**Kick-off: greeting robot on a scooter-style base**

Our dealers want a robot that welcomes people in receptions, showrooms and homes. It is a child-sized cartoon figure that stands on a scooter-style base and holds its handlebar, with a drinks tray there. It drives up to a visitor, turns its face to them, sees, listens and talks, and shows pictures on its chest. It isn't asked to grasp anything. We plan for 2,000 a year.

**Size and mass.** At most 600 mm long, 500 mm wide and 1,350 mm high, with the eyes between 1.0 and 1.25 m above the floor. At most 25 kg, so that two people can lift it out of its carton. The screen measures at least 8 inches across its diagonal.

**Driving.** Level indoor floors, with door strips up to 4 mm high. 0.5 m/s ahead; it may be slower astern. It must stop by itself before a stair edge in both directions. It must stand upright with its power off, and anyone must be able to stop the drives by hand.

**Loads.** The tray carries 2 kg, including two cups with bases up to 50 mm. People will lean on it: 200 N downward on the deck, the tray or a hand grip must break nothing. Nobody rides on it.

**Head.** It turns 45 degrees to each side, in no more than 1.5 s from straight ahead. Children will twist it by hand, and that must not damage the drive.

**Supply.** Six hours on a charge at an average of 22 W. The dealers' charger is for a 12.8 V lithium iron phosphate pack and has a 5.5 × 2.1 mm barrel plug.

**Service.** A dealer with hand tools must be able to change the battery and the drive electronics without taking the figure apart.

# The design

**Standing up with the power off**

The hardest load is a person leaning on the handlebar. Distances here run from the drive axle. The tray's front lip ends up 328 mm ahead, so 200 N there makes 0.328 × 200 = 66 N m.

A two-wheeled balancing base would suit the scooter look. But its two motors give 2 × 2.7 = 5.4 N m at their peak, and it falls when switched off. Two fixed drive wheels with a single front caster stand by themselves. A 200 N hand on a grip's end, 222 mm from the middle, still puts 41 N m over the line from wheel to caster, against 23 N m from the weight.

So the base stands on four 50 mm swivel casters, set wide at the corners. The front wheels trail 242 mm ahead. At 192 mm, 200 N on the lip would make 27 N m about them and the sprung drive wheels 16, against 31 from the weight. The longer nose stays under the tray and costs no length. The scooter's big wheels become fixed fenders, 256 mm across, and a small drive wheel hides in each.

**Drive wheels that stay on the floor**

Six wheels on a rigid plate would leave the driven ones hanging over any hollow. Each 125 mm drive wheel therefore trails on a steel bracket that swings on a 10 mm pin. It can rise 5 mm and drop 8 mm, and a window in the side plate ends the travel.

The spring gives 1.1 N/mm × 18 mm = 20 N. Through the 114:72 lever, and with the unit's own weight, that is about 41 N on the tyre. The pivot is 72 mm ahead of the axle and 50 mm above the floor, so each newton of thrust adds 50/72 = 0.7 N. At a friction of 0.5 the wheel slips at 31 N, or 2.0 N m. The gearmotor is rated at 1.7 N m and 76 rpm, which is 0.5 m/s.

The 4 mm strip is the worst drive case. With a loaded tray the front casters carry 92 N. A 25 mm radius wheel needs 0.65 of its load to climb 4 mm, and thrust relieves the front casters by 0.29 of itself: F = 0.65 × (92 − 0.29F) = 50 N, or 1.6 N m per motor. Astern, thrust unloads the tyres instead, and both together slip at 2 × 0.5 × 41 / 1.35 = 30 N. The front casters, swung 36 mm forward, then carry 80 N and ask F = 0.65 × (80 + 0.23F) = 61 N, so from rest it can't back over the strip.

Two 608 bearings in a turned housing carry the wheel, so the gearhead's shaft only transmits torque.

**Steel inside, thin skins outside**

Shells that carried the figure would need thick walls and many screws. Instead two 25 × 1.5 mm steel tubes rise from the chassis through the hollow legs. A hip bar, a chest frame and a neck bracket join them. The robot tips backward at about 44 N m, which is 40 N at the head. That bends each tube with 40 × 0.99 / 2 = 20 N m, or 32 MPa.

No task needs moving arms, so arms and legs keep one pose. They are blown in HDPE with 2.2 mm walls and no seams to screw. The fists hold the grips in foam sleeves, which take up the frame's errors.

The chassis is one 3 mm plate with a step. The low wing takes the post and the front casters; the high crown takes the drives and the uprights.

**The handlebar carries the leaning hand**

A tray held only by plastic bosses would put all of a leaning hand's moment into them. A 4 mm stainless plate, welded to post and crossbar, reaches back under it between the cup holders. With 200 N on the rear rim, 154 mm behind the plate's welded edge, 31 N m acts on 83 × 4² / 6 = 221 mm³: 139 MPa. The 20 × 1.5 mm crossbar sees 200 × 206 mm = 41 N m at the post, or 110 MPa. Type 304 yields at about 205 MPa.

The post leans 7 degrees. Three M5 screws draw its foot down on the wing, inside a welded socket with two ribs.

**A head that a child may twist**

A 0.3 N m gearmotor turns the head through 20:60 teeth, at 44 degrees/s and about 0.8 N m. Speeding up a 0.8 kg head takes less than 0.1 N m, so twisting hands set the design. A clutch at the drive pinion slips at 0.55 N m, or 1.6 N m at the head, and spares the gearhead. The angle sensor and the hard stops at 50 degrees lie on the head's side of the clutch, so the angle isn't lost. Two 6804 bearings carry a hollow spindle, and the eye and camera leads pass through its 13 mm bore.

**Edges, energy and leads**

Sensors in the tray's rim look at the floor 390 mm ahead of the casters. From 0.5 m/s the robot needs 0.5² / (2 × 0.5) = 250 mm on its ramp and 100 mm for three sensor frames. Astern it runs at 0.25 m/s and stops in 75 mm, while the rear sensors see at least 105 mm behind the casters.

The 12.8 V, 12 Ah pack holds 154 Wh, or 7.0 hours at 22 W. The stop button behind the head opens a relay and a MOSFET in series. Two more relays then short the wheel motors. The button faces upward in the collar, 128 mm behind the axle, so that a hand presses the robot down between its casters. On the back, at 830 mm, a push of 40 / 0.83 = 48 N could tip it forward.

Two leads run in each upright and two in the post. Walls in the skirt keep leads off the front casters. Gearmotors, wheels, casters, bearings, display, computer and sensors are bought.

**What 2,000 a year pays for**

This volume carries moulds but not stamping dies. Shells are injection moulded in ABS, 3 mm thick, or 2.5 mm on head and collar, with draft and lapped seams. Sheet parts are cut by laser, and any bends have an inside radius equal to the thickness. Bearing housings and shafts are turned. Holes across a mould's draw are drilled in jigs where slides aren't worth having, as for the skirt's sonars.

**Building it, and opening it again**

The welded chassis comes first, then uprights, drive units, fenders and wheels. The deck is lowered over the uprights, and post, legs and upper frame follow. Leads drop through the uprights before the base is closed. Chest, arms, computer, tray, back, collar and head come last.

For service, six screws free the skirt. The battery's cradle and the control board's carrier have four screws each and come out downward, while the figure stays whole.

**Against the brief**

- Size: met. 541 mm long (591 once its rear has grown), 444 mm wide over the grips, 1,200 mm high, eyes at 1,119 mm. The screen opening is 209 × 114 mm, for a 9 inch display.
- Mass: met. I allowed 18 kg, but the wheel loads add up to 206 N, or 21 kg.
- Speed: met, 0.5 m/s. Door strip: ahead, 1.6 of 1.7 N m on paper, to be tested; astern from rest, missed, with 30 of 61 N. Larger casters, stronger wheel springs and a lower swing pivot must be worked out for it.
- Stair edges: 350 of 390 mm ahead, 75 of 105 mm astern, to be tested on dark floors.
- Upright without power: met on level floors.
- Stop by hand: to be tested. The button cuts the drives, and a downward press on it can't tip the robot, but a slanting one of 42 N can, so the base needs a wider stance or ballast. Small children's reach to its 1,040 mm and the collar's strength under it need trying.
- Seeing, listening and talking: a camera at the hairline, two microphones in the chest and a speaker in each fender, to be tested.
- Tray: cups met, with holders 58 mm across at the floor. 2 kg is a tenth of the leaning load.
- 200 N: tray plate and crossbar hold by calculation; post root, chassis, deck, plastic tray and grips are to be tested. On the tray's front lip the robot stays upright by less than a tenth on paper, to be tested.
- Head: 45 degrees in 1.0 s, met. Clutch slip is to be tested. At the hard stops a twist lands on the neck gear's acetal lug, whose strength isn't shown and must be worked out.
- Six hours: met if the 22 W average holds, to be tested. Charger plug and service: met.

Some weak spots remain. There is no holding brake, so without power the robot creeps down a 1:12 ramp at an estimated 0.03 m/s. A firm push at the head tips it backward. Forward it tips at about 40 N m. Pressed slantwise, at 45 degrees, the stop button takes 40 / (0.71 × (1.04 − 0.37)) = 84 N to do that. The full 200 N on a grip's end lifts the casters on the other side, and must be tested. On the tray's front lip it makes 200 × (0.328 − 0.242) = 17 N m about the front casters, and the sprung drive wheels add 20. The weight's 40 N m exceeds these 37, but by less than a tenth and on an estimated weight, so 200 N on the lip must be tested. With casters 242 mm ahead and 171 behind, the foot of a 1:12 ramp asks 242 × 171 / 413 / 12 = 8.4 mm of drop. The drive wheels have 8 and would hang there, so the robot must keep to the brief's level floors. Backward it tips at 44 N m, but at 44 − 7 = 37 once it has reversed and its rear caster wheels have swung 36 mm forward. That is 33 N at the head. So before release the base must grow by 50 mm at the rear too, with its casters, to 591 mm overall, at the price of the compact outline. That makes 37 + 10 = 47 N m, or 43 N at the head. The foot of a 1:12 ramp then asks 242 × 221 / 463 / 12 = 9.6 mm. The side plates that carry the rear casters, the control board's place, and the sensors and leads behind it have to be laid out anew for this, and the model doesn't have it yet. Sideways the casters stand only about 0.13 m from the middle, so 206 × 0.13 = 27 N m still tips it, or 24 N at the head. So the new layout must also set the casters wider, or carry ballast low down within the 25 kg. Then a child's push at the head, from the side above all, must be tested before release. So must a slanting press on the stop button: at 45 degrees it tips the robot sideways at 27 / (0.71 × (1.04 − 0.13)) = 42 N and, once it has reversed, backward at 37 / (0.71 × (1.04 − 0.01)) = 51 N.

design.py (build123d, millimetres) builds the pieces and their assembly, and ends with product, the parts list, where each made piece names the folder of its shop programs. Its other words: bodies: what moves as one, the first standing still; joins: how the copies of a body hold; joints: a tree, each at 0 in the pose drawn; stops: copies that meet at the end of a range; couples: gears, screws, belts and cables; rolls: how it runs on the floor; springs: their two ends; cables: drawn only; order: each copy with the way it comes from, and how far; show: about six seconds of the product at work; along: threaded on before the wire is fixed; carries: the load of its use; yearly: how many are made in a year; spec: the ratings, loads, sizes and flows of such a product; drives: what moves each axis; tools: tool points with their payload. Part 1 of 4:

FILE: design.py
"""Greeting robot on a scooter-style base. X is forward, Y left, Z up; the origin is on the floor under the drive axle."""
import math
from bisect import bisect
from functools import cache
from itertools import accumulate

from build123d import *


SIDES = (1, -1)  # left, right
UP, DOWN, AHEAD, ASTERN = (0, 0, 1), (0, 0, -1), (1, 0, 0), (-1, 0, 0)
WALL, THIN_WALL, LIMB_WALL = 3, 2.5, 2.2  # large shells; head and collar; limbs
SEAM, DRAFT = 0.3, 1.5
LIP_H, LIP_PLAY, RIB, RIB_DRAFT = 2.5, 0.15, 1.8, 0.55  # the shells' lapped seams, and their ribs at the root
PILOT = {2.9: 2.3, 4.2: 3.4, 4.8: 4}  # for thread-forming screws
CLEAR = {2.9: 3.4, 3: 3.4, 4: 4.5, 4.2: 4.8, 4.8: 5.5, 5: 5.5, 6: 6.6, 8: 9}
WELL_D, WELL_FLOOR = 9.5, 3  # the recess for a shell's screw
CLINCH = {3: (4.2, 6.3, 1.5), 4: (5.4, 7.9, 2), 6: (8.7, 11, 4)}  # self-clinching nuts: hole, body, height


def pairs(*places):
    """Each place (x, y) on the left and on the right."""
    return [(x, s * y) for x, y in places for s in SIDES]


# Base shells
BASE_REAR, BASE_FRONT, BASE_HALF, BASE_CROWN, BASE_CORNER = -211, 327, 204, 700, 70
SKIRT_Z, BAND_Z, DECK_RIM_Z, DECK_Z = 33, 69, 86, 112
SKIRT_EDGE, DECK_EDGE, DECK_BLEND = 12, 16, 5
FENDER_R, FENDER_Z, FENDER_EDGE = 128, 128, 22
FENDER_IN, FENDER_SEAM, FENDER_OUT = 146, 179, 207
NOTCH_HALF = FENDER_R + 1.2
COVER_SCREWS = [(s * x, z) for x, z in ((80, 190), (96, 58)) for s in SIDES]
SPEAKER_Z, DISH_R, DISH_DEPTH, HUB_R, HUB_DEPTH = 118, 80, 1.5, 45, 1
GRILLE_PITCH, GRILLE_RINGS, GRILLE_HOLE = 4.7, 6, 2.4
SPEAKER_Y, SPEAKER_SIDE, SPEAKER_PITCH, SPEAKER_FLANGE, SPEAKER_R = 195.5, 66, 54, 3, 30.4
SPINE_REAR, SPINE_HALF, SPINE_Z = -75, 33, 166
VENT_X, VENT_PITCH, VENTS, VENT_Z = 32, 9, 5, 141
KEYPAD_X, KEYPAD_L, KEYPAD_W = 82, 196, 54
SWITCH_AT, SWITCH_RING, JACK_Y, JACK_Z = (-178, 0, DECK_Z), (14, 1.8), -56, 53
SONAR_D, SONAR_HOLE, SONAR_L, SONAR_HALF, SKIRT_SONAR_Z, CORNER_SONAR_ANGLE = 16, 16.25, 12, 18, 54, 52
SONAR_BOARD, SONAR_SCREW = (56, 18), 7.5  # a pair's ranging board, and its screw's place behind the cans' faces
DROP_ANGLE, DROP_SCREW_R, DROP_Z, DROP_EAR, DROP_PORT_D, DROP_PORT_Z = 22, 49, 96, 2, 13, 77.5  # on the base's rear corners, behind open ports in the band
GUARD_TOP, GUARD_SPAN, GUARD_MIDDLE = 58, 190, 205  # the walls round the front casters
LEAD_FORKS, FORK_GAP, FORK_H = [(262, 66, 160), (213, 92, 125), (210, 176, 50)], 2, 10  # x, y, and the way that the lead runs
POST_D, POST_WALL, POST_LEAN, POST_AT = 32, 1.2, 7, (221, 0, 189)
FOOT_HEEL, FOOT_TOE, FOOT_HALF, ANKLE_Z, INSTEP_X, TOE_Z = -72, 92, 44, 168, 32, 135
FOOT_SCREWS = (-52, 14)  # under the leg

# Chassis and what stands on it
PLATE, SHEET, STRAP = 3, 2, 1.5
WING_Z, HAT_Z, HAT_HALF, CHASSIS_REAR, CHASSIS_FRONT, CHASSIS_HALF = 64, 97, 96, -196, 296, 145
WING_TOP, HAT_TOP = WING_Z + PLATE, HAT_Z + PLATE
CASTERS, CASTER_R, CASTER_TRAIL, CASTER_ROOM = pairs((260, 136), (-153, 119)), 25, 18, (46, 46, 48, 48)
CARRIER_Z, CARRIER_HALF, CARRIER_SCREWS = WING_Z - SHEET, 87, pairs((-108, 98), (-168, 98))
REAR_NOTCH, LEAD_WINDOW, LEAD_WINDOW_X = (36, 140), (44, 160), -112  # in the crown, over the control board's sockets
DECK_SCREWS = [(x, y, HAT_TOP if x < HAT_HALF else WING_TOP) for x, y in pairs((282, 82), (165, 105), (26, 53), (-182, 96))]
PROP_X, PROP_Y, PROP_D = (141, 165, 189, 239, 282), 138, 9.6  # tubes under the deck's front corners, which stand on the wing's edge
REAR_CORNER_RIB_X = (-141, -162)  # cross ribs that carry the deck's rear corners beyond the crown's edge
FRONT_RIB_Z, RIM_RIB_Z = 80, 89  # the front ribs' edges over the wing, and over the band
DECK_RIBS = [((BASE_REAR, 18), (-80, 18)), ((BASE_REAR, 50), (-80, 50)), ((BASE_REAR, 84), (-128, 84)), ((BASE_REAR, 116), (-128, 116)), ((84, 58), (166, 58)), ((84, 105), (BASE_FRONT, 105)),
             ((84, PROP_Y), (BASE_FRONT, PROP_Y)), ((PROP_X[0], 171), (BASE_FRONT, 171)), ((125, 42), (125, 106)), ((165, 56), (165, BASE_HALF)), ((282, 0), (282, BASE_HALF)),
             *(((x, 104), (x, BASE_HALF)) for x in (PROP_X[0], PROP_X[2], PROP_X[3], 260)),
             ((BASE_REAR, PROP_Y), (-128, PROP_Y)), *(((x, 84), (x, BASE_HALF)) for x in REAR_CORNER_RIB_X)]  # on the left; they stand on the crown, and deepen ahead of it
SKIRT_SCREWS = [(x, y, WING_Z if x > 0 else CARRIER_Z) for x, y in pairs((283, 38), (130, 139), (-182, 36))]
SKIRT_HOLE, SKIRT_WELL_D, SKIRT_WASHER = 5.5, 12.5, (9, 3.2, 0.8)  # each screw floats 1.25 every way; shrinkage, bends and carrier stray 0.75 over the whole span
DECK_DATUM_X, DECK_SLOT, DECK_WASHER = 26, 8, (10, 5.3, 1)  # the deck's other screws lie in slots along X
BATTERY, BATTERY_Z, BATTERY_PLAY, BATTERY_SOCKET, BATTERY_PAD, PAD_Y = (60, 204, 54), 39, 0.4, (-12, 26), (40, 40, 6), 72  # the pads are squeezed to 4
BATTERY_X = HAT_HALF - PLATE - BATTERY_PLAY - BATTERY[0] / 2
CRADLE_HALF, CRADLE_SCREWS = 90, pairs((110, 36), (110, 78))
BOARD, BOARD_X, BOARD_T, SPACER_H = (90, 160), -149, 1.6, 6
BOARD_Z = WING_Z + SPACER_H
BOARD_HOLES = [(x, y) for x in (39, -39) for y in (74, 0, -74)]
SOCKETS = {"left motor": (37, 57), "computer": (37, 36), "sound": (37, 24), "front sonars": (37, 11.5), "front drop sensors": (37, -11.5), "neck": (37, -26), "stop": (37, -38.5), "right motor": (37, -57),
           "keypad": (24, 0), "left speaker": (24, 73), "right speaker": (24, -73), "battery": (-36, 56), "switch": (-36, 17), "jack": (-36, -17), "rear sonar": (-37, -36), "rear drop sensors": (-37, -54)}
LARGE_BUSH, FRONT_LEADS_X, TIE_HOLE, TIE_PITCH = 22, 156, 4, 16
SOCKET_D, SOCKET_WALL, SOCKET_TOP, RIB_TOP = 35, 1.2, 165, 135
POST_FOOT_D, POST_FOOT_T, POST_PCD, POST_BUSH = 31, 6, 21, 10

# Drive unit, left side
WHEEL_R, WHEEL_IN, WHEEL_W, BUMP, DROOP = 62.5, 153, 24, 5, 8
PIVOT_X, PIVOT_Z, PIVOT_D, PIVOT_WASHER, FORK_HALF, FORK_TOP = 72, 50, 10, 2, 13, 76
SPRING_X, SPRING_Y, SPRING_D, SPRING_WIRE, SPRING_COILS, SPRING_FREE, SPRING_L = -42, 132, 13, 1.2, 11.5, 58, 40
SPRING_Z, SPRING_TAB_HALF, SPRING_PEG = HAT_Z - PLATE - SPRING_L, 10, (8.7, 10)
MOTOR_Y, MOTOR_PCD, MOTOR_PILOT, AXLE_D, AXLE_FLAT, SWING_PLAY = 112, 35, 25, 8, 3, 0.6
WEB_OUT = MOTOR_Y + PLATE
BARREL_D, BARREL_FLANGE, BARREL_SPIGOT, COUPLING_L, BEARING_W, KEY_HOLE = 27, 4, 0.9, 19, 7, 5
BEARING_Y = WEB_OUT + COUPLING_L
AXLE_IN, AXLE_OUT, SET_SCREW_Y = WEB_OUT + 1, 174.5, 123
SIDE_FRONT, SIDE_REAR, SIDE_BOTTOM, SIDE_FLANGE_IN, SIDE_SCREW_X, SIDE_SCREW_Y = 88, -176, 37, 124, (44, -22, -100), 133
TAIL_FRONT, TAIL_IN = -112, 105  # the side plate's flange that carries the rear caster
WINDOW_Z, WINDOW = WHEEL_R + (BUMP - DROOP) / 2, (BARREL_D + 5, BARREL_D + BUMP + DROOP)  # for the axle's housing
FENDER_SCREWS = [(s * x, z) for x, z in ((32, 46), (79, 80)) for s in SIDES]
SUMP_X, SUMP, SUMP_DEPTH = -5, (56, 254), 5  # in the skirt's floor, where the motors sink with the wheels

# Figure. The torso's shells and the legs part at MID_X, where the uprights stand.
MID_X, LEG_Y = -20, 93
HEM_Z, HEM_SLOPE, WAIST_Z, COLLAR_Z, LEG_TOP = 656, 6, 776, 1002, 704
KNEE_Z, KNEE_R, ANKLE_PLUG, LEG_NECK = 398, 36, (40, 54, 14), 32
KNEE_CAP_Y, KNEE_CAP_Z, KNEE_CAP_H, KNEE_RECESSES = 84, 395, 36, [(0, 52, 75), (25.5, 9, 69), (-25.5, 9, 69)]  # from the cap's middle, width, the floor's radius
# Rows: height, inner side, outer side, back, front, fullness of the front and of the back
THIGH = (18, 135, -64, 64, 3, 3.2)
LEG = [(ANKLE_Z, 55, 134, -63, 27, 4, 3.5), (210, 51, 136, -64, 36, 3.6, 3.5), (275, 46, 136, -62, 47, 3.2, 3.5), (345, 41, 136, -57, 54, 3, 3.4), (372, 35, 137, -56, 58, 3, 3.4), (410, 31, 137, -56, 58, 3, 3.4),
       (426, 29, 137, -57, 63, 3, 3.4), (510, 21, 137, -59, 68, 3, 3.3), (590, 18, 137, -63, 68, 3, 3.2), (640, *THIGH), (664, *THIGH), (678, 25, 129, -60, 51, 3, 3), (692, 38, 123, -53, 38, 2.8, 2.8)]
CALF = [(205, 62, 126, -45, -5, 3, 3), (235, 46, 139, -51, 8, 3, 3), (270, 37, 142, -52, 22, 3, 3), (305, 35, 142, -49, 27, 3, 3), (325, 43, 138, -45, 18, 3, 3), (340, 56, 124, -42, 5, 3, 3)]
# Rows: height, half width, back, front, fullness of the front and of the back
TRUNK = [(645, 132, -86, 78, 4, 3.4), (700, 133, -96, 80, 3.6, 3.2), (740, 132, -106, 80, 3.4, 3.2), (768, 130, -113, 80, 3.3, 3.2), (WAIST_Z, 129, -115, 80, 3.2, 3.2),
         (784, 130.5, -116, 80, 3.2, 3.2), (810, 132.5, -118, 79, 3.2, 3.2), (860, 133, -120, 76, 3.2, 3.2), (915, 132, -124, 74, 3.2, 3.1), (955, 129, -143, 74, 3.1, 2.7), (982, 126, -163, 78, 3, 2.4), (COLLAR_Z, 124, -176, 85, 2.8, 2.3)]
HIP_PAD = [(645, 143, -64, 58, 6, 5), (700, 143, -64, 58, 6, 5), (725, 141, -63, 56, 4.6, 3.8), (745, 135.5, -60, 50, 3.4, 2.9), (766, 124, -54, 40, 2.8, 2.6)]
BREASTPLATE = [(722, 36, 0, 98, 6, 8), (742, 66, 0, 114, 7, 8), (772, 108, 0, 126, 8, 8), (800, 123, 0, 134, 9, 8), (828, 124, 0, 137, 10, 8), (855, 124, 0, 131, 10, 8),
               (974, 124, 0, 93, 10, 8), (984, 122, 0, 89.5, 7.5, 8), (993, 118, 0, 86, 4.8, 8), (1001, 112, 0, 81, 2.8, 8)]
BREASTPLATE_MID = 18
# Rows: x, inner side, outer side, bottom, top, fullness below, height of the widest line
SHOULDER = (MID_X, 95, 213, 879, 1008, 3.8, 944)
SHOULDER_BACK = [(-77, 143, 161, 937, 955, 2.2, 946), (-73, 130, 174, 923, 969, 2.2, 946), (-63, 115, 189, 906, 986, 2.3, 946), (-48, 104, 202, 892, 999, 2.6, 945), (-34, 98, 209, 884, 1005, 3.1, 944), SHOULDER]
SHOULDER_FRONT = [SHOULDER, (0, 104, 212, 881, 1004, 3.4, 938), (25, 121, 210.5, 884, 987, 2.9, 927), (42, 133, 207.5, 891, 968, 2.6, 924), (52, 144, 198, 901, 953, 2.4, 924), (60, 158, 184, 913, 939, 2.2, 925)]
SCREEN_W, SCREEN_H, SCREEN_AT, SCREEN_LEAN = 212, 118, (103, 0, 911), 18
DISPLAY, DISPLAY_STRAP_Y, DISPLAY_TAB = (218, 126, 8), 70, 12
KEY_Y, KEY_Z = -114.5, (884, 910, 936)
SENSOR_Z, SENSOR_X, PIR_D, MIC_Y, MIC_X = 982, 88, 12, 20, 87
EMBLEM_D, EMBLEM_AT, EMBLEM_LEAN, EMBLEM_T, EMBLEM_DISH = 82, (128, 0, 761), 12, 2.5, 1.8
COLLAR_FRONT_H, COLLAR_REAR_H, COLLAR_EDGE, COLLAR_SWEEP = 9, 33, 7, (3, 0.5)  # toward the top its front comes in and loses fullness, in line with the chest
STOP_AT, STOP_D = (-128, 0, 1018), 22  # on the floor of the collar's pocket; its head stands 9 above the collar
BACK_VENT_Z, BACK_VENTS = (765, 890), 9
LIP_FROM = (127, HEM_Z + 18)  # the torso's seam is lapped outside this y and above this z
COLLAR_TABS = (30, 112, 140, 166)  # degrees from ahead, left and right

# Frame inside the figure
UPRIGHT_D, UPRIGHT_WALL, UPRIGHT_TOP, FLANGE, FLANGE_T, FLANGE_PITCH, SLEEVE_D = 25, 1.5, 940, 66, 6, 50, 8
LEG_PLAY, LEG_PAD = 2, (12, 24, 14.2)  # over the legs' trimmed necks; the foam pads, 20 thick, are drawn as squeezed
FRAME_FRONT, FRAME_REAR = MID_X + UPRIGHT_D / 2, MID_X - UPRIGHT_D / 2
FRAME_BOLTS = [(s * LEG_Y, z) for z in (726, 925) for s in SIDES]
CHEST_SCREWS = [(s * y, z) for y, z in ((112, 752), (158, 972)) for s in SIDES]
BACK_SCREWS = [(s * y, z) for y, z in ((36, 726), (112, 726), (52, 922), (158, 925)) for s in SIDES]
COMPUTER, COMPUTER_X, COMPUTER_Z = (120, 80), FRAME_FRONT - SPACER_H, 808
COMPUTER_HOLES = pairs((55, 35), (-55, 35))

ARM_AT, ARM_SLOPE, ARM_NECK, ARM_SPIGOT, ARM_SCREW, ARM_GAP = (28, 171, 912), 45, 26, 6, 24, 0.8
ARM_RINGS, ARM_RING = (204, 263), (1.4, 0.6)  # two fine grooves round the forearm: width, depth
CROOK, CROOK_FLOOR, CROOK_R, CROOK_FLANK = (121, 157), 29, 25, 35  # the sunk flat on the elbow's upper side, between two steps
# Rows: distance from the sleeve, underside, upper side, half width
ARM = [(ARM_GAP, -38, 39, 38), (50, -37, 38, 37), (112, -33, 35, 33), (124, -32, 34.5, 31), (152, -30, 34.5, 30), (166, -31, 35, 32), (194, -30, 35, 32), (203, -29, 33.5, 31), (212, -29, 34, 31.5),
       (268, -23, 30, 28), (277, -22, 28, 26.5), (286, -21, 28.5, 27), (302, -16, 24, 23), (316, -15, 24, 23), (338, -10, 24, 20)]
ELBOW_PAD = [(88, -14, 10, 26), (104, -24, 16, 35), (130, -25, 15, 36), (160, -23, 12, 36), (176, -17, 6, 34), (186, -10, 0, 24)]
FIST_Y, FIST_R, KNUCKLE_R, FIST_HALF, FIST_HOLE = 179, 36, 63, 34, 40

GRIP_X, GRIP_Z, GRIP_D, GRIP_OUT, CAP_D, CAP_T = 282, 665, 28, 222, 50, 4
GRIP_IN, PEG_Y, PEG_D, CROSSBAR_D, CROSSBAR_WALL, CROSSBAR_HALF = 118, 127, 7, 20, 1.5, 217
BAR_HALF, BAR_SEAM_Z, BAR_SONAR_X, BAR_SONAR_Z = 139, 670, 323, 659
TRAY_REAR, TRAY_Z, TRAY_FLOOR_Z = 118, 691, 678
CUPS = [(170, 70, 64, 664), (170, -70, 64, 664), (162, 0, 26, 671)]  # x, y, diameter, floor
DRAIN = (10, 4)  # a slot in each large cup holder
BAR_PLATE_Z, BAR_PLATE_T, BAR_PLATE_HALF, TRAY_SCREWS, PLATE_SCREWS = 661, 4, 56, pairs((261, 42)), pairs((198, 24))
BAR_PLATE_SHOULDER, TONGUE_X, TONGUE_HALF = 206, (186, 136), 35  # the plate narrows to a tongue between the large cup holders
TRAY_RIBS = [((136, 24), (266, 24)), ((186, 42), (266, 42)), ((198, 0), (198, 42)), ((210, 0), (210, 108)), ((222, 0), (222, 108))]  # on the left; they stand on the bar plate
FRONT_DROP_AT, FRONT_DROP_PITCH, FRONT_DROP_TILT = (202, 127.5, 679.5), 26, 33
POST_TOP, GROMMET_Z, GROMMET_D = 673, 630, 9
# Rows: height, half width, back, front, fullness
BAR_HOUSING = [(572, 22, 246, 290, 2), (588, 26, 245, 295, 2), (604, 36, 244, 301, 2.1), (621, 60, 243, 309, 2.3), (637, 104, 242, 317, 2.7), (648, 130, 241, 322, 3.2), (658, 137, 240, 325, 3.4), (BAR_SEAM_Z, BAR_HALF, 239, 328, 3.5)]

# Neck
SHELF_Z, MODULE, GEAR_TEETH, PINION_TEETH, GEAR_Z, GEAR_W = 950, 1, 60, 20, 958, 8
MESH, BACKLASH = MODULE * (GEAR_TEETH + PINION_TEETH) / 2, 0.24  # the centres may close by 0.33; pilots and bores let them stray 0.13
PILOT_PLAY = 0.1  # of housing, motor and potentiometer in the shelf
SHELF_TOP = SHELF_Z + SHEET
SPINDLE_D, SPINDLE_TOP_D, SPINDLE_BORE, SPINDLE_TOP, SPINDLE_PCD = 20, 32, 13, 1018, 24
SPINDLE_FLATS, SPINDLE_SPIGOT, DOWEL, DOWEL_X = (13, -11.5), (16, 3), (3, 8), -12.5  # unequal flats clock the gear, the dowel the head
POT_LUG, POT_LUG_R, MARK = (2.5, 1.8), 8.5, (1.2, 0.4)  # the lug that keeps the potentiometer's body from turning; the gears' timing dots
NECK_BEARING_D, NECK_SHOULDER_L, NECK_FLANGE, NECK_SPIGOT, NECK_PCD, NECK_ANGLES = 32, 10, 5, (35, 1.8), 45, (80, 180, 280)
NECK_DEPTH = 2 * BEARING_W + NECK_SHOULDER_L
NECK_MOTOR_OFFSET, NECK_MOTOR_PCD, NECK_MOTOR_SHAFT = 7, 31, 21
YAW, YAW_STOP, LUG_HALF, LUG_R = 45, 50, 12, (20, 24)
COLLAR_SCREWS = pairs((30, 33), (-23, 34))

# Head; its pieces stand about its centre
HEAD_R, HEAD_Z, HEAD_FLOOR = 106, 1094, -86
FACE_R, FACE_X, FACE_CORNER, FACE_TOP = 140, 97, (60, 45), 79
FACE_BLEND, NOSE_BLEND, SOCKET_BLEND = (64, 30), 14, 4  # the face's outside and inside
NOSE = [(-41, 8, 74, 88, 2), (-31, 15, 74, 99, 2.1), (-22, 15, 74, 101.5, 2.1), (-5, 13, 74, 99.5, 2), (20, 11, 74, 92, 2)]
EAR_Y, EAR_R, EAR_SPAN, EAR_DIP, EAR_DOT, HAIR_Z = 75, (33, 44), 240, 15, 8, 83
EYE_X, EYE_Y, EYE_Z, EYE_W, EYE_H, EYE_RIM = 77, 38, 25, 40, 54, 2.5
POD_R, POD_X, CAMERA_D, CAMERA_Z = 23, 41, 9, 94
TEMPLE_HOLE = (69, 57, 1.6)  # a pinhole in each upper corner of the face: y, z, diameter
HEAD_TABS, HEAD_TAB_W = (42, 138, 222, 318), 6  # where the head's halves lap, in degrees from the top
LIGHT, LIGHT_PITCH, LIGHT_X, LIGHT_GAP = (22, 70), 60, 63, 10
HEAD_FRAME_FRONT, HEAD_FRAME_REAR = 48, -46
LEDGE, BEAD, HAIR_KEY = 1.3, 1.1, 3  # the caps' snaps
FACE_SCREWS, SKULL_SCREWS = [(46, -42), (-46, -42), (0, 50)], [(21, -20), (-21, -20)]


# ---------------------------------------------------------------- sculpted bodies

UPRIGHT = Plane(origin=(0, 0, 0), x_dir=(0, 0, 1), z_dir=(1, 0, 0))  # rows rise; the halves are front and back
HALF_RING = 18


def tan(degrees):
    return math.tan(math.radians(degrees))


def ring(row, slope):
    """Points round the section at x: y0 to y1 wide at height mid, z0 to z1 high, closer together at its corners. Both halves lean in from mid by slope."""
    x, y0, y1, z0, z1, n_above, n_below, mid = row
    y, half, points = (y0 + y1) / 2, (y1 - y0) / 2, []
    for high, n, way in ((z1 - mid, n_above, 1), (z0 - mid, n_below, -1)):
        fine = []
        for k in range(121):
            c, s = math.cos(k * math.pi / 120), math.sin(k * math.pi / 120)
            r = (abs(c) ** n + abs(s) ** n) ** (-1 / n)
            fine.append((y + way * (half - slope * abs(high) * r * s) * r * c, mid + high * r * s))
        steps = [(b[0] - a[0], b[1] - a[1]) for a, b in zip(fine, fine[1:])]
        turns = [abs(math.atan2(a[0] * b[1] - a[1] * b[0], a[0] * b[0] + a[1] * b[1])) for a, b in zip(steps, steps[1:])]
        run = [0, *accumulate(math.hypot(*step) + min(half, abs(high)) * (a + b) / 6 for step, a, b in zip(steps, turns[:1] + turns, turns + turns[-1:]))]
        for k in range(HALF_RING):
            i = bisect(run, s := run[-1] * k / HALF_RING) - 1
            t = (s - run[i]) / (run[i + 1] - run[i])
            points.append(Vector(x, fine[i][0] + steps[i][0] * t, fine[i][1] + steps[i][1] * t))
    return points


def even(rows, step):
    """Rows at even steps, on curves that pass through the given ones and never overshoot them."""
    steps = [math.hypot(b[0] - a[0], max(abs(v - u) for u, v in zip(a[1:5], b[1:5]))) for a, b in zip(rows, rows[1:])]
    rates = [[(v - u) / h for u, v in zip(a, b)] for a, b, h in zip(rows, rows[1:], steps)]
    slopes = [rates[0], *([2 * p * q / (p + q) if p * q > 0 else 0 for p, q in zip(a, b)] for a, b in zip(rates, rates[1:])), rates[-1]]
    out, count = [], round(sum(steps) / step) + 1
    for i in range(count):
        s, k = i * sum(steps) / (count - 1), 0
        while k < len(steps) - 1 and s > steps[k]:
            s, k = s - steps[k], k + 1
        t, h = s / steps[k], steps[k]
        out.append([(1 + 2 * t) * (1 - t) ** 2 * a + t * (1 - t) ** 2 * h * p + t * t * (3 - 2 * t) * b + t * t * (t - 1) * h * q for a, b, p, q in zip(rows[k], rows[k + 1], slopes[k], slopes[k + 1])])
    return out


def body(rows, inset=0.0, side=0, open_ends=(False, False), step=12, lean=DRAFT, at=Plane.XY, warp=lambda p: p):
    """A smooth solid along X through rows (x, y0, y1, z0, z1, n above, n below, mid), its skin moved in by inset.
    side: 1 or -1 gives only the half above or below mid. An inset body runs 1 past its open ends and past mid, so that a shell is one body less the other."""
    grid = [[warp(p) for p in ring(row, tan(lean))] for row in even(rows, step)]
    last, count, wires = len(grid) - 1, 2 * HALF_RING, []
    for i, points in enumerate(grid):
        if inset:
            moved, end = [], {0: 0, last: 1}.get(i)
            for j, p in enumerate(points):
                along = (grid[min(i + 1, last)][j] - grid[max(i - 1, 0)][j]).normalized()
                q = p - (points[(j + 1) % count] - points[j - 1]).cross(along).normalized() * inset
                if end is not None:  # the ends stay flat
                    x = p.X + (-1 if end else 1) * (-1 if open_ends[end] else inset)
                    q = q + along * ((x - q.X) / along.X) if along.X > 0.4 else Vector(x, q.Y, q.Z)
                moved.append(Vector(q.X, q.Y, p.Z - side) if j % HALF_RING == 0 else q)
            points = moved
        points = [at.from_local_coords(p) for p in points]
        arcs = [points[:HALF_RING + 1], points[HALF_RING:] + points[:1]]
        edges = [Edge.make_spline(arc, parameters=list(range(HALF_RING + 1))) for arc in (arcs if not side else [arcs[side < 0]])]
        wires.append(Wire(edges + [Edge.make_line(points[0], points[HALF_RING])] * bool(side)))
    return Solid.make_loft(wires)


def standing(rows, mid=MID_X):
    """Rows of a body that is the same left and right."""
    return [(z, -half, half, back, front, n[0], n[-1], (back + front) / 2 if mid is None else mid) for z, half, back, front, *n in rows]


def beyond(plane, size=1500):
    """All that lies in front of the plane."""
    return Solid.make_box(size, size, size, Plane(plane.from_local_coords((-size / 2, -size / 2, 0)), plane.x_dir, plane.z_dir))


def facing(origin, way):
    return Plane(origin=origin, z_dir=way)


def cone(d, length, at, way=UP, taper=0.6):
    """A pin or boss, d across at its start, that widens by taper along its way."""
    plane = facing(at, way)
    return Solid.make_cone(d / 2, d / 2 + length * tan(taper), length, plane) if taper else Solid.make_cylinder(d / 2, length, plane)


def ball(r, at=(0, 0, 0), pole=UP):
    return Solid.make_sphere(r, facing(at, pole))


def block(plane, width, height, corner, length, taper):
    """A rounded rectangle on the plane that grows by taper along its length."""
    with BuildPart() as part:
        for depth in (0, length):
            grow = depth * tan(taper)
            with BuildSketch(plane.offset(depth)):
                RectangleRounded(width + 2 * grow, height + 2 * grow, max(corner + grow, 0.5))
        loft(ruled=True)
    return part.part


def forward(x, y, z):
    """The plane that looks along +X, with Y across and Z up."""
    return Plane(origin=(x, y, z), x_dir=(0, 1, 0), z_dir=(1, 0, 0))


def leaning(at, degrees):
    """A plane that looks forward, and upward by degrees."""
    return Plane(origin=at, x_dir=(0, 1, 0), z_dir=(1, 0, tan(degrees)))


def rod(d, length, at, way=UP):
    return cone(d, length, at, way, 0)


def slab(*size):
    with BuildPart() as part:
        Box(*size, align=(Align.CENTER, Align.CENTER, Align.MIN))
    return part.part


def round_about(r, angles):
    return [(r * math.cos(math.radians(a)), r * math.sin(math.radians(a))) for a in angles]


def well(at, way, length, w, d=WELL_D):
    """A screw's recess, grown by w, whose floor bears on the piece at that place; it opens along way."""
    return cone(d + 1.4 * w, length, Vector(at) + Vector(way) * (WELL_FLOOR - w * WELL_FLOOR / WALL), way, 0.7)


def boss(at, way, length, screw):
    return cone(2 * screw, length, at, way)


def pilot(at, way, depth, screw):
    """The cored hole of a boss, for a thread-forming screw."""
    return cone(PILOT[screw], min(depth, 11 * PILOT[screw]), at, way, -0.5)


def rib(start, end, way, depth, root=RIB):
    """A rib whose root runs from start to end; it stands out along way, with draft."""
    start, end = Vector(start), Vector(end)
    with BuildPart() as part:
        with BuildSketch(Plane((start + end) / 2, end - start, way)):
            Rectangle((end - start).length, root)
        extrude(amount=depth, taper=RIB_DRAFT)
    return part.part


def hanging_ribs(lines, z, depth):
    """Ribs under a skin at z, on the left and on the right; one that starts on the middle runs right across."""
    runs = [((a, s * b), (c, s * d)) if b else ((c, -d), (c, d)) for (a, b), (c, d) in lines for s in (SIDES if b else SIDES[:1])]
    return [rib((*start, z), (*end, z), DOWN, depth) for start, end in runs]


def faces_on(shape, plane):
    return [f for f in shape.faces().filter_by(GeomType.PLANE) if abs(f.normal_at().dot(plane.z_dir)) > 0.9999 and abs(plane.to_local_coords(f.center()).Z) < 1e-3]


def lip(shell, seam, within):
    """The tongue of a lapped seam: the inner half of the shell's rim, drawn out past the seam's plane."""
    return [Solid.extrude(face, seam.z_dir * LIP_H) for rim in faces_on(shell, seam) for part in within.solids() for face in (rim & part or Compound([])).faces()]


def bent(plane, points, t):
    """The section of a sheet t thick through these mid-line points, bent with an inside radius of t."""
    with BuildSketch(plane) as section:
        with BuildLine():
            FilletPolyline(*points, radius=1.5 * t)
        trace(line_width=t)
    return section.sketch


SCREEN, EMBLEM = leaning(SCREEN_AT, SCREEN_LEAN), leaning(EMBLEM_AT, -EMBLEM_LEAN)
POST = Plane(origin=POST_AT, x_dir=(1, 0, -tan(POST_LEAN)), z_dir=(tan(POST_LEAN), 0, 1))
ARM_SPLAY = (FIST_Y - ARM_AT[1]) / math.hypot(GRIP_X - ARM_AT[0], GRIP_Z - ARM_AT[2])


def sleeve(s):
    """The arm's place: X runs down the arm, Y is its upper side."""
    along, upper = Vector(1, 0, -tan(ARM_SLOPE)).normalized() + Vector(0, s * ARM_SPLAY, 0), Vector(tan(ARM_SLOPE), 0, 1)
    return Plane(origin=(ARM_AT[0], s * ARM_AT[1], ARM_AT[2]), x_dir=along, z_dir=along.cross(upper))


def post_at(z):
    return Vector(POST_AT[0] + (z - POST_AT[2]) * tan(POST_LEAN), 0, z)


def base_corner(end, s, angle, r, z):
    """A point r from the centre of the base's front or rear corner on side s, and the way out there."""
    y = BASE_HALF - BASE_CORNER
    x = BASE_FRONT - BASE_CROWN + math.sqrt((BASE_CROWN - BASE_CORNER) ** 2 - y ** 2) if end > 0 else BASE_REAR + BASE_CORNER
    way = Vector(end, 0, 0).rotate(Axis.Z, end * s * angle)
    return Vector(x, s * y, z) + way * r, way


def looking(at, way):
    """A sensor's place: Z looks out, level, and Y is up."""
    return Plane(at, Vector(UP).cross(Vector(way)), way)


def cans(sonars):
    """Where each transducer's face lies, and the way it looks."""
    return [(place.from_local_coords((s * SONAR_HALF, 0, 0)), place.z_dir) for place in sonars for s in SIDES]


def sonar_seat(place):
    return place.offset(-SONAR_SCREW).origin


def sonar_boss(place, length):
    """The boss under a sonar's lug, and the rib that ties it to the wall."""
    foot = sonar_seat(place) - Vector(0, 0, length)
    return [boss(sonar_seat(place), DOWN, length, 2.9), rib(foot, foot + place.z_dir * 14, UP, length - 1)]


FIST = Vector(*tuple(sleeve(1).to_local_coords(Vector(GRIP_X, FIST_Y, GRIP_Z)))[:2], 0)
BAR_SONAR = looking((BAR_SONAR_X, 0, BAR_SONAR_Z), AHEAD)
SKIRT_SONARS = [looking((BASE_FRONT - 1.5, 0, SKIRT_SONAR_Z), AHEAD), *(looking(*base_corner(1, s, CORNER_SONAR_ANGLE, math.sqrt(BASE_CORNER ** 2 - SONAR_HALF ** 2) - 1.5, SKIRT_SONAR_Z)) for s in SIDES),
                looking((BASE_REAR + 1.5, 0, SKIRT_SONAR_Z), ASTERN)]
SONARS = [*SKIRT_SONARS, BAR_SONAR]
# The front drop sensors hang open in the tray's hollow rim. Their 8 x 8 zones cover the floor from the base's nose to beyond their axes, which meet it 390 ahead of the casters;
# a stop from 0.5 m/s takes 250 on the controller's ramp and 100 for three frames. The rear ones see it 105 to 140 behind the casters, outside every track; a stop from 0.25 m/s astern takes 75.
FRONT_DROP_SENSORS = [looking((FRONT_DROP_AT[0], s * FRONT_DROP_AT[1], FRONT_DROP_AT[2]), AHEAD) for s in SIDES]
FRONT_DROP_SCREWS = [place.offset(k * FRONT_DROP_PITCH / 2).origin for place in FRONT_DROP_SENSORS for k in SIDES]
DROP_SENSORS = [looking(*base_corner(-1, s, DROP_ANGLE, DROP_SCREW_R, DROP_Z)) for s in SIDES]
JACK = facing((BASE_REAR + (BAND_Z - JACK_Z) * tan(DRAFT), JACK_Y, JACK_Z), (-1, 0, -tan(DRAFT)))


# ---------------------------------------------------------------- shells of the base
# A "form" is a shell's outer body with its skin moved in by w: the shell is form(0) less form(wall).

def base_plan(w):
    with BuildSketch() as plan:
        with Locations((BASE_REAR + w, 0)):
            Rectangle(BASE_CROWN, 2 * (BASE_HALF - w), align=(Align.MIN, Align.CENTER))
        with Locations(Location((BASE_FRONT - BASE_CROWN, 0), 180)):
            Circle(BASE_CROWN - w, mode=Mode.INTERSECT)
        fillet(plan.vertices(), BASE_CORNER - w)
    return plan.sketch.face()


def base_slab(w, z, height, edge=0):
    """The base's outline from z on, upward or downward, with draft."""
    with BuildPart() as slab:
        extrude(Pos(0, 0, z) * base_plan(w), abs(height), dir=(0, 0, height))
        draft([f for f in slab.faces() if abs(f.normal_at().Z) < 0.5], facing((0, 0, z), (0, 0, height)), DRAFT)
        if edge:
            fillet(slab.faces().sort_by(Axis.Z)[-(height > 0)].edges(), edge)
    return slab.part


def fender_notches(z, way):
    """The room for the fenders in deck and skirt; it widens from z on, the way that the cavity leaves."""
    return [block(Plane((0, s * (FENDER_IN - SEAM + 60), z), AHEAD, way), 2 * NOTCH_HALF, 120, FENDER_EDGE, 45, 0.6) for s in SIDES]


def vents(s):
    return [block(Plane((VENT_X + k * VENT_PITCH, s * (SPINE_HALF - 4), VENT_Z), AHEAD, (0, s, 0)), 3.5, 26, 1.5, 14, 1) for k in range(VENTS)]


@cache
def deck_form(w):
    past = bool(w)
    with BuildPart() as form:
        add(base_slab(w, DECK_RIM_Z - past, DECK_Z - DECK_RIM_Z - w + past, DECK_EDGE - w))
        with BuildPart() as spine:
            with BuildSketch(Plane.XY.offset(DECK_Z - 8)):
                with Locations(((SPINE_REAR + POST_AT[0] - 12) / 2, 0)):
                    RectangleRounded(POST_AT[0] - 12 - SPINE_REAR - 2 * w, 2 * (SPINE_HALF + 7 - w), 26 - w)
            extrude(amount=SPINE_Z - DECK_Z + 8 - w, taper=6)
            fillet(spine.faces().sort_by(Axis.Z)[-1].edges(), 5 - w)
        for z, y, back, front in ((DECK_Z - 6, 78, 160, 256), (152, 31, 186, 248)):  # the flared foot of the post's socket
            with BuildSketch(Plane.XY.offset(z - w / 2)):
                with Locations(((back + front) / 2, 0)):
                    Ellipse((front - back) / 2 - w, y - 1.1 * w, rotation=180)
        loft()
        for z, r in ((140, 29.5), (POST_AT[2] - w, 22)):
            with BuildSketch(Plane(post_at(z))):
                Circle(r - w, align=None)
        loft()
        fillet(faces_on(form.part, Plane.XY.offset(DECK_Z - w))[0].inner_wires()[0].edges(), DECK_BLEND + w)
    return form.part


def make_deck():
    skin, props = DECK_Z - WALL + 0.5, [(x, s * PROP_Y, WING_TOP) for x in PROP_X for s in SIDES]
    with BuildPart() as deck:
        add(deck_form(0))
        add(deck_form(WALL), mode=Mode.SUBTRACT)
        add([boss(at, UP, DECK_Z - 1.5 - at[2], 4.8) for at in DECK_SCREWS])
        with Locations(SWITCH_AT):  # a bead guards the switch
            Torus(*SWITCH_RING)
        with BuildPart():  # ribs carry a foot's load to the chassis
            add(hanging_ribs(DECK_RIBS, skin, skin - FRONT_RIB_Z))
            with BuildSketch(Plane.XZ):
                Polygon((BASE_REAR, FRONT_RIB_Z), (HAT_HALF + 38, FRONT_RIB_Z), (HAT_HALF, HAT_TOP), (BASE_REAR, HAT_TOP), align=None)
                Polygon((CHASSIS_FRONT - 9, FRONT_RIB_Z), (BASE_FRONT, FRONT_RIB_Z), (BASE_FRONT, RIM_RIB_Z), (CHASSIS_FRONT, RIM_RIB_Z), align=None)
            extrude(amount=BASE_HALF, both=True, mode=Mode.SUBTRACT)
            with BuildSketch(Plane.YZ):
                Polygon((CHASSIS_HALF, FRONT_RIB_Z), (BASE_HALF, FRONT_RIB_Z), (BASE_HALF, RIM_RIB_Z), (CHASSIS_HALF + 40, RIM_RIB_Z), align=None)
                mirror(about=Plane.YZ)
            extrude(amount=BASE_FRONT, dir=AHEAD, mode=Mode.SUBTRACT)
            add(deck_form(WALL / 2), mode=Mode.INTERSECT)
        add([boss(place.origin, UP, skin - DROP_Z, 2.9) for place in DROP_SENSORS] + [cone(PROP_D, skin - WING_TOP, at) for at in props])
        holes = [pilot(at, UP, DECK_Z - 2.5 - at[2], 4.8) for at in DECK_SCREWS] + [pilot(place.origin, UP, DECK_Z - WALL - DROP_Z, 2.9) for place in DROP_SENSORS]
        holes += [cone(PROP_D - 2 * RIB, DECK_Z - WALL - WING_TOP, at, UP, -0.6) for at in props]
        holes += [rod(UPRIGHT_D + 13, 9, (MID_X, s * LEG_Y, DECK_Z - 6)) for s in SIDES]
        holes += [rod(CLEAR[4.2], 9, (x, s * LEG_Y, DECK_Z - 6)) for x in FOOT_SCREWS for s in SIDES]
        holes += [rod(POST_D + 1.2, WALL + 1, post_at(POST_AT[2] - WALL / 2) - Vector(0, 0, WALL / 2)), rod(19.2, 6, SWITCH_AT, DOWN)]
        holes += [block(Plane((KEYPAD_X, 0, SPINE_Z - 5)), 8, 16, 3, 8, 0)]  # for the keypad's tail
        add(holes + vents(1) + vents(-1), mode=Mode.SUBTRACT)
        add(fender_notches(DECK_RIM_Z - 2, UP), mode=Mode.SUBTRACT)
    return deck.part


@cache
def skirt_form(w):
    with BuildPart() as form:
        add(base_slab(w, BAND_Z + bool(w), SKIRT_Z + w - BAND_Z - bool(w), SKIRT_EDGE - w))
        add(block(Plane((SUMP_X, 0, SKIRT_Z - SUMP_DEPTH + w)), SUMP[0] - w, SUMP[1] - w, 8 - w / 2, SUMP_DEPTH + 1, 37))
        add([well(at, DOWN, 40, w, SKIRT_WELL_D) for at in SKIRT_SCREWS], mode=Mode.SUBTRACT)
    return form.part


def skirt_ports():
    """The holes in the skirt's wall: where each begins, its way out and its diameter."""
    return [(at - way * 8, way, SONAR_HOLE) for at, way in cans(SKIRT_SONARS)] + [(JACK.origin + Vector(6, 0, 0), Vector(ASTERN), 8.4)]


def skirt_moulding():
    """The skirt before the holes in its wall are drilled."""
    floor = SKIRT_Z + WALL / 2
    with BuildPart() as skirt:
        add(skirt_form(0))
        add(skirt_form(WALL), mode=Mode.SUBTRACT)
        with BuildPart():
            add([part for place in SKIRT_SONARS for part in sonar_boss(place, SKIRT_SONAR_Z - SKIRT_Z)])
            add(skirt_form(WALL / 2), mode=Mode.INTERSECT)
        for (x, y), room, s in zip(CASTERS, CASTER_ROOM, SIDES):  # a wall keeps the leads off each front caster, and forks hold them on the floor
            way = Vector(AHEAD).rotate(Axis.Z, s * GUARD_MIDDLE - GUARD_SPAN / 2)
            with BuildSketch(Plane((x, y, 0), way, way.cross(Vector(UP)))):
                Polygon((room + 1.5, floor), (room + 3.5, floor), (room + 3.2, GUARD_TOP), (room + 1.8, GUARD_TOP), align=None)
            revolve(axis=Axis((x, y, 0), UP), revolution_arc=GUARD_SPAN)
            prongs = [Vector(u, s * v, floor + FORK_H) + Vector(0, k * (FORK_GAP + 3) / 2).rotate(Axis.Z, s * turn) for u, v, turn in LEAD_FORKS for k in SIDES]
            add([cone(2.9, FORK_H, at, DOWN) for at in prongs])
        holes = [rod(SKIRT_HOLE, 6, (x, y, z + 1), DOWN) for x, y, z in SKIRT_SCREWS]
        holes += [rod(2 * room, 9, (x, y, SKIRT_Z - 1)) for (x, y), room in zip(CASTERS, CASTER_ROOM)]
        holes += [pilot(sonar_seat(place), DOWN, 14, 2.9) for place in SKIRT_SONARS]
        add(holes + fender_notches(BAND_Z + 2, DOWN), mode=Mode.SUBTRACT)
    return skirt.part


def make_skirt():
    with BuildPart() as skirt:
        add(skirt_moulding())
        add([rod(d, 16, at, way) for at, way, d in skirt_ports()], mode=Mode.SUBTRACT)
    return skirt.part


def band(end):
    """The dark red band between deck and skirt; its tongues lie behind the walls of deck and skirt."""
    with BuildPart() as window:
        add(base_slab(1, BAND_Z, DECK_RIM_Z - BAND_Z))
        extrude(Pos(0, 0, BAND_Z - 2.5) * base_plan(WALL + SEAM), DECK_RIM_Z - BAND_Z + 5, dir=UP)
        add(base_slab(WALL + 1.4, BAND_Z - 4, DECK_RIM_Z - BAND_Z + 8), mode=Mode.SUBTRACT)
        split(bisect_by=facing((end * NOTCH_HALF, 0, BAND_Z - 3), (end, 0, -tan(0.7))), keep=Keep.TOP)
    return window.part


def make_front_band():
    return band(1)


def drop_ports():
    """Where each rear drop sensor's port leaves the base, and its way out."""
    return [base_corner(-1, s, DROP_ANGLE, BASE_CORNER, DROP_PORT_Z) for s in SIDES]


def make_rear_band():
    with BuildPart() as window:
        add(band(-1))
        add([rod(DROP_PORT_D, 8, at, -way) for at, way in drop_ports()], mode=Mode.SUBTRACT)
    return window.part


def arch(w, start, depth):
    """Half of the left fender, from the seam on along Y, with a rounded edge."""
    r, less = FENDER_R - w, abs(depth) * tan(DRAFT)
    with BuildPart() as half:
        with BuildSketch(Plane.XY.offset(FENDER_Z)) as section:
            Polygon((0, start), (r, start), (r - less, start + depth), (0, start + depth), align=None)
            fillet(section.vertices().group_by(Axis.X)[1], FENDER_EDGE - w)
        profile = section.sketch.face()
        revolve(axis=Axis((0, 0, FENDER_Z), (0, -1, 0)), revolution_arc=180)
        extrude([profile, profile.mirror(Plane.YZ)], FENDER_Z, dir=DOWN)
    return half.part


def fender_form(w):
    return arch(w, FENDER_SEAM + bool(w), FENDER_IN + w - FENDER_SEAM - bool(w))


FENDER_FOOT = facing((0, FENDER_SEAM, SKIRT_Z), (0, -tan(1), -1))


def fender_lap(w, depth):
    """The arch's wall, from w inside its skin, and from the seam on outward."""
    bow = sector((FENDER_R - 2 * WALL, FENDER_R - w), 90 - w, 90)
    with BuildPart() as lap:
        with BuildSketch(Plane.XZ.offset(1 - FENDER_SEAM)):
            with Locations((0, FENDER_Z)):
                add(bow)
        extrude(amount=-1 - depth)
    return lap.part


def make_fender():
    """The inner half; the drive wheel runs inside it."""
    inward, depth = (0, -1, 0), FENDER_SEAM - FENDER_IN
    with BuildPart() as fender:
        add(fender_form(0))
        add(fender_form(WALL), mode=Mode.SUBTRACT)
        split(bisect_by=FENDER_FOOT, keep=Keep.BOTTOM)
        add(lip(fender.part, facing((0, FENDER_SEAM, 0), (0, 1, 0)), fender_lap(WALL / 2 + LIP_PLAY, LIP_H)))
        add([boss((x, FENDER_SEAM, z), inward, depth - 1.5, 4.2) for x, z in COVER_SCREWS])
        add([pilot((x, FENDER_SEAM, z), inward, depth - 2.5, 4.2) for x, z in COVER_SCREWS], mode=Mode.SUBTRACT)
        with BuildSketch(Plane.XZ.offset(-FENDER_IN)):
            with Locations((0, WINDOW_Z)):
                RectangleRounded(WINDOW[0] + 2, WINDOW[1] + 3, 14)
            with Locations((PIVOT_X, PIVOT_Z), (-PIVOT_X, PIVOT_Z)):
                Circle(6.5)
            with Locations(*FENDER_SCREWS):
                Circle(CLEAR[3] / 2)
            with Locations((84, HAT_TOP + 4), (-84, HAT_TOP + 4)):  # for the speaker's lead
                Circle(4)
        extrude(amount=-WALL, mode=Mode.SUBTRACT)
    return fender.part


@cache
def cover_form(w):
    start, outward, fan = FENDER_SEAM - bool(w), (0, 1, 0), sector((HUB_R / 2, DISH_R - 6 + w / 2), 45 + w, -90)
    with BuildPart() as form:
        add(arch(w, start - 1, FENDER_OUT - w - start + 1))
        with BuildPart():  # cheeks that carry the base's side on into the arch
            with BuildSketch(Plane.YZ) as side:
                Polygon((start - 3, -10), (BASE_HALF - w, -10), (BASE_HALF - w, DECK_Z - 0.5 - w), (start - 3, DECK_Z - w), align=None)
                fillet(side.vertices().group_by(Axis.X)[-1].sort_by(Axis.Y)[-1], DECK_EDGE - w)
            extrude(amount=FENDER_R + 5, both=True)
            add([beyond(facing((s * (NOTCH_HALF - SEAM - w), FENDER_SEAM, 0), (s, tan(0.7), 0))) for s in SIDES], mode=Mode.SUBTRACT)
        add([beyond(facing((0, FENDER_SEAM, SKIRT_Z + w), (0, tan(6), -1))), beyond(facing((0, start, 0), (0, -1, 0)))], mode=Mode.SUBTRACT)
        add(cone(2 * (DISH_R - 4) + w, 9, (0, FENDER_OUT - DISH_DEPTH - w, SPEAKER_Z), outward, 40), mode=Mode.SUBTRACT)
        with BuildSketch(Plane.XZ.offset(DISH_DEPTH + HUB_DEPTH + w - FENDER_OUT)):  # a sunk hub round the grille, which fans out downward
            with Locations((0, SPEAKER_Z)):
                Circle(HUB_R + w)
                add(fan)
        extrude(amount=-HUB_DEPTH, mode=Mode.SUBTRACT)
        add([well((x, FENDER_SEAM, z), outward, 40, w, 8.6) for x, z in COVER_SCREWS], mode=Mode.SUBTRACT)
    return form.part


SPEAKER_SCREWS = [(a * SPEAKER_PITCH / 2, SPEAKER_Y, SPEAKER_Z + b * SPEAKER_PITCH / 2) for a in SIDES for b in SIDES]


def make_fender_cover():
    outward, floor = (0, 1, 0), FENDER_OUT - DISH_DEPTH - HUB_DEPTH
    with BuildPart() as cover:
        add(cover_form(0))
        add(cover_form(WALL), mode=Mode.SUBTRACT)
        add(fender_lap(WALL / 2, LIP_H + SEAM), mode=Mode.SUBTRACT)
        seat, high = (0, SPEAKER_Y, SPEAKER_Z), floor - WALL / 2 - SPEAKER_Y
        add(cone(2 * (SPEAKER_R + RIB), high, seat, outward) - cone(2 * SPEAKER_R, high, seat, outward, -0.6))  # a ring seals the speaker's gasket to the grille
        add([boss(at, outward, floor - 1.5 - SPEAKER_Y, 2.9) for at in SPEAKER_SCREWS])
        add([pilot(at, outward, floor - 2 - SPEAKER_Y, 2.9) for at in SPEAKER_SCREWS] + [rod(CLEAR[4.2], 5, (x, FENDER_SEAM - 1, z), outward) for x, z in COVER_SCREWS], mode=Mode.SUBTRACT)
        with BuildSketch(Plane((0, floor, SPEAKER_Z), AHEAD, outward)):  # the speaker's grille
            for k in range(GRILLE_RINGS + 1):
                with PolarLocations(k * GRILLE_PITCH, max(6 * k, 1)):
                    Circle(GRILLE_HOLE / 2)
        extrude(amount=-WALL, mode=Mode.SUBTRACT)
    return cover.part


@cache
def foot_form(w):
    """About the foot's centre line."""
    with BuildPart() as form:
        with BuildSketch(Plane.XY.offset(DECK_Z - bool(w))):
            with Locations(((FOOT_HEEL + FOOT_TOE) / 2, 0)):
                RectangleRounded(FOOT_TOE - FOOT_HEEL - 2 * w, 2 * (FOOT_HALF - w), 11 - w)
        extrude(amount=ANKLE_Z - DECK_Z - w + bool(w), taper=DRAFT)
        split(bisect_by=facing((INSTEP_X, 0, ANKLE_Z), (ANKLE_Z - TOE_Z, 0, FOOT_TOE - INSTEP_X)).offset(-w), keep=Keep.BOTTOM)
        upward = [f for f in form.faces() if f.normal_at().Z > 0.5]
        fillet([e for f in upward for e in f.edges() if not all(e in g.edges() for g in upward)], 4.5 - w)
    return form.part


def make_foot():
    with BuildPart() as foot:
        add(foot_form(0))
        add(foot_form(WALL), mode=Mode.SUBTRACT)
        add([boss((x, 0, DECK_Z), UP, 60, 4.2) & foot_form(WALL / 2) for x in FOOT_SCREWS])
        add([pilot((x, 0, DECK_Z), UP, 19, 4.2) + cone(4.4, 40, (x, 0, DECK_Z + 18)) for x in FOOT_SCREWS], mode=Mode.SUBTRACT)
        with BuildSketch(Plane((MID_X, 0, ANKLE_Z))):  # takes the leg's plug
            RectangleRounded(ANKLE_PLUG[0] + 1.2, ANKLE_PLUG[1] + 1.2, ANKLE_PLUG[2] + 0.6)
        extrude(amount=-WALL, mode=Mode.SUBTRACT)
    return foot.part


# ---------------------------------------------------------------- chassis and drive

# With the skirt off, the battery's cradle and the control board's carrier come out downward, and so does a drive unit once its fender and wheel are off; the deck and the figure stay on.
# Screws in metal, the set screws and the casters' nuts go in with medium thread lock.
FLANGE_SCREWS = [(MID_X + a * FLANGE_PITCH / 2, s * LEG_Y + b * FLANGE_PITCH / 2) for s in SIDES for a in SIDES for b in SIDES]
SIDE_SCREWS = pairs(*((x, SIDE_SCREW_Y) for x in SIDE_SCREW_X))

CHASSIS_TAPS = [(x, y, WING_TOP) for x, y in [at[:2] for at in SKIRT_SCREWS if at[2] == WING_Z] + CRADLE_SCREWS] + [(x, y, HAT_TOP) for x, y in CARRIER_SCREWS]
POST_FOOT = post_at(WING_TOP + POST_FOOT_T)
POST_SCREWS = round_about(POST_PCD / 2, (0, 120, 240))
LEAD_HOLES = [(MID_X, LEG_Y, HAT_Z), (MID_X, -LEG_Y, HAT_Z), (FRONT_LEADS_X, 0, WING_Z)]
MOTOR_SCREWS = round_about(MOTOR_PCD / 2, (45, 135, 225, 315))


def make_chassis():
    """A stepped plate: the wing carries the front casters and the post, the crown carries the drives, the uprights and the deck's ribs. The control board hangs under its rear."""
    low, high, web = WING_Z + PLATE / 2, HAT_Z + PLATE / 2, HAT_HALF - PLATE / 2
    with BuildPart() as chassis:
        extrude(bent(Plane.XZ, [(CHASSIS_REAR - 5, high), (web, high), (web, low), (CHASSIS_FRONT + 5, low)], PLATE), CHASSIS_HALF + 5, both=True)
        with BuildSketch() as plan:
            with Locations((CHASSIS_REAR, 0)):
                Rectangle(CHASSIS_FRONT - CHASSIS_REAR, 2 * CHASSIS_HALF, align=(Align.MIN, Align.CENTER))
            corners = plan.vertices().group_by(Axis.X)
            fillet(corners[-1], 22)
            fillet(plan.vertices().group_by(Axis.X)[0], 30)
            with Locations((CHASSIS_REAR, 0)):
                RectangleRounded(2 * REAR_NOTCH[0], REAR_NOTCH[1], 8, mode=Mode.SUBTRACT)
            with Locations((LEAD_WINDOW_X, 0)):
                RectangleRounded(*LEAD_WINDOW, 4, mode=Mode.SUBTRACT)
            with Locations((BATTERY_X - 14, 0)):  # for the battery's plug
                RectangleRounded(44, 72, 10, mode=Mode.SUBTRACT)
            with Locations((LEAD_WINDOW_X + LEAD_WINDOW[0] / 2 + 14, 0)):
                with GridLocations(0, TIE_PITCH, 1, 6):
                    Circle(TIE_HOLE / 2, mode=Mode.SUBTRACT)
            holes = {CLEAR[8]: CASTERS[:2], CLEAR[6]: FLANGE_SCREWS, CLINCH[6][0]: SIDE_SCREWS, CLEAR[5]: [(x, y) for x, y, _ in DECK_SCREWS if x == DECK_DATUM_X] + [(POST_FOOT.X + x, y) for x, y in POST_SCREWS],
                     LARGE_BUSH: [at[:2] for at in LEAD_HOLES], POST_BUSH: [(POST_FOOT.X, 0)], 3: [at[:2] for at in CHASSIS_TAPS]}
            for d, places in holes.items():
                with Locations(*places):
                    Circle(d / 2, mode=Mode.SUBTRACT)
            with Locations(*[(x, y) for x, y, _ in DECK_SCREWS if x != DECK_DATUM_X]):
                SlotOverall(DECK_SLOT, CLEAR[5], mode=Mode.SUBTRACT)
        extrude(amount=HAT_TOP + 5, mode=Mode.INTERSECT)
    return chassis.part


def make_left_side_plate():
    """Its window ends the drive wheel's travel. Behind the wheel it is a channel, whose lower flange carries the rear caster."""
    web, top, tail, (caster_x, caster_y) = FENDER_IN - PLATE / 2, HAT_Z - PLATE / 2, WING_Z + PLATE / 2, CASTERS[2]
    top_bend, tail_bend = HAT_Z - 2 * PLATE - 2, WING_Z + 2 * PLATE + 2
    with BuildPart() as plate:
        with BuildSketch(Plane.XZ.offset(-FENDER_IN)):
            Polygon((SIDE_FRONT, SIDE_BOTTOM), (SIDE_FRONT, top_bend), (SIDE_REAR, top_bend), (SIDE_REAR, tail_bend), (TAIL_FRONT + PLATE + 1, tail_bend), (TAIL_FRONT + 24, SIDE_BOTTOM), align=None)
            with Locations((0, WINDOW_Z)):
                RectangleRounded(*WINDOW, BARREL_D / 2, mode=Mode.SUBTRACT)
            with Locations((PIVOT_X, PIVOT_Z)):
                Circle(CLEAR[6] / 2, mode=Mode.SUBTRACT)
            with Locations(*FENDER_SCREWS):
                Circle(1.5, mode=Mode.SUBTRACT)
        extrude(amount=PLATE)
        extrude(bent(Plane.YZ.offset(SIDE_REAR), [(web, top_bend), (web, top), (SIDE_FLANGE_IN, top)], PLATE), SIDE_FRONT - SIDE_REAR, dir=AHEAD)
        extrude(bent(Plane.YZ.offset(SIDE_REAR), [(web, tail_bend), (web, tail), (TAIL_IN, tail)], PLATE), TAIL_FRONT - SIDE_REAR, dir=AHEAD)
        holes = [rod(CLEAR[6], PLATE, (x, SIDE_SCREW_Y, HAT_Z), DOWN) for x in SIDE_SCREW_X] + [rod(SPRING_PEG[0], PLATE, (SPRING_X, SPRING_Y, HAT_Z), DOWN)]
        add(holes + [rod(CLEAR[8], PLATE, (caster_x, caster_y, WING_Z)), rod(20, PLATE, (caster_x, caster_y, HAT_Z), DOWN)], mode=Mode.SUBTRACT)  # a socket reaches the caster's nut from above
    return plate.part


def make_right_side_plate():
    with BuildPart() as plate:
        add(mirror(make_left_side_plate(), Plane.XZ, mode=Mode.PRIVATE))
    return plate.part


# The chassis stands on its four casters. Each drive wheel trails on a swing bracket, which a spring presses down: 41 N on a drive wheel, 25 on a rear caster, 37 on a front one.
# The pivot lies ahead of the wheel, so each newton of thrust puts 0.7 N more on the tyre; at a friction of 0.5 it takes 2 N m before it spins, and with a loaded tray the casters climb a 4 mm strip with 1.6.
# The wheels follow the floor 5 above and 8 below the casters' plane; the foot of a 1:12 ramp asks 8.4, so it keeps to level floors.
def make_left_swing_bracket():
    """A web for the motor, a fork over the pivot pin, and a tab for the spring."""
    web, leg, bridge, tab = MOTOR_Y + PLATE / 2, FENDER_IN - 1.5 * PLATE - PIVOT_WASHER, FORK_TOP - PLATE / 2, SPRING_Z - PLATE / 2
    low, fork_bend, tab_bend = PIVOT_Z - 11, FORK_TOP - 2 * PLATE - 2, SPRING_Z + PLATE + 2
    front, rear = PIVOT_X + FORK_HALF, SPRING_X - SPRING_TAB_HALF
    with BuildPart() as bracket:
        with BuildSketch(Plane.XZ.offset(-WEB_OUT)):
            Polygon((front, low), (front, fork_bend), (PIVOT_X - FORK_HALF - PLATE, fork_bend), (22, WHEEL_R + 21), (-22, WHEEL_R + 21), (rear, tab_bend + 12), (rear, tab_bend),
                    (SPRING_X + SPRING_TAB_HALF + PLATE, tab_bend), (-22, WHEEL_R - 19), (22, WHEEL_R - 19), (PIVOT_X - FORK_HALF, low), align=None)
        extrude(amount=PLATE)
        extrude(bent(Plane.YZ.offset(PIVOT_X), [(web, fork_bend), (web, bridge), (leg, bridge), (leg, low)], PLATE), FORK_HALF, both=True)
        extrude(bent(Plane.YZ.offset(SPRING_X), [(web, tab_bend), (web, tab), (leg + PLATE / 2, tab)], PLATE), SPRING_TAB_HALF, both=True)
        holes = [rod(MOTOR_PILOT, PLATE, (0, MOTOR_Y, WHEEL_R), (0, 1, 0)), rod(PIVOT_D + 0.2, 40, (PIVOT_X, MOTOR_Y, PIVOT_Z), (0, 1, 0)), rod(SPRING_PEG[0], PLATE, (SPRING_X, SPRING_Y, SPRING_Z), DOWN)]
        add(holes + [rod(CLEAR[4], PLATE, (x, MOTOR_Y, WHEEL_R + z), (0, 1, 0)) for x, z in MOTOR_SCREWS], mode=Mode.SUBTRACT)
    return bracket.part
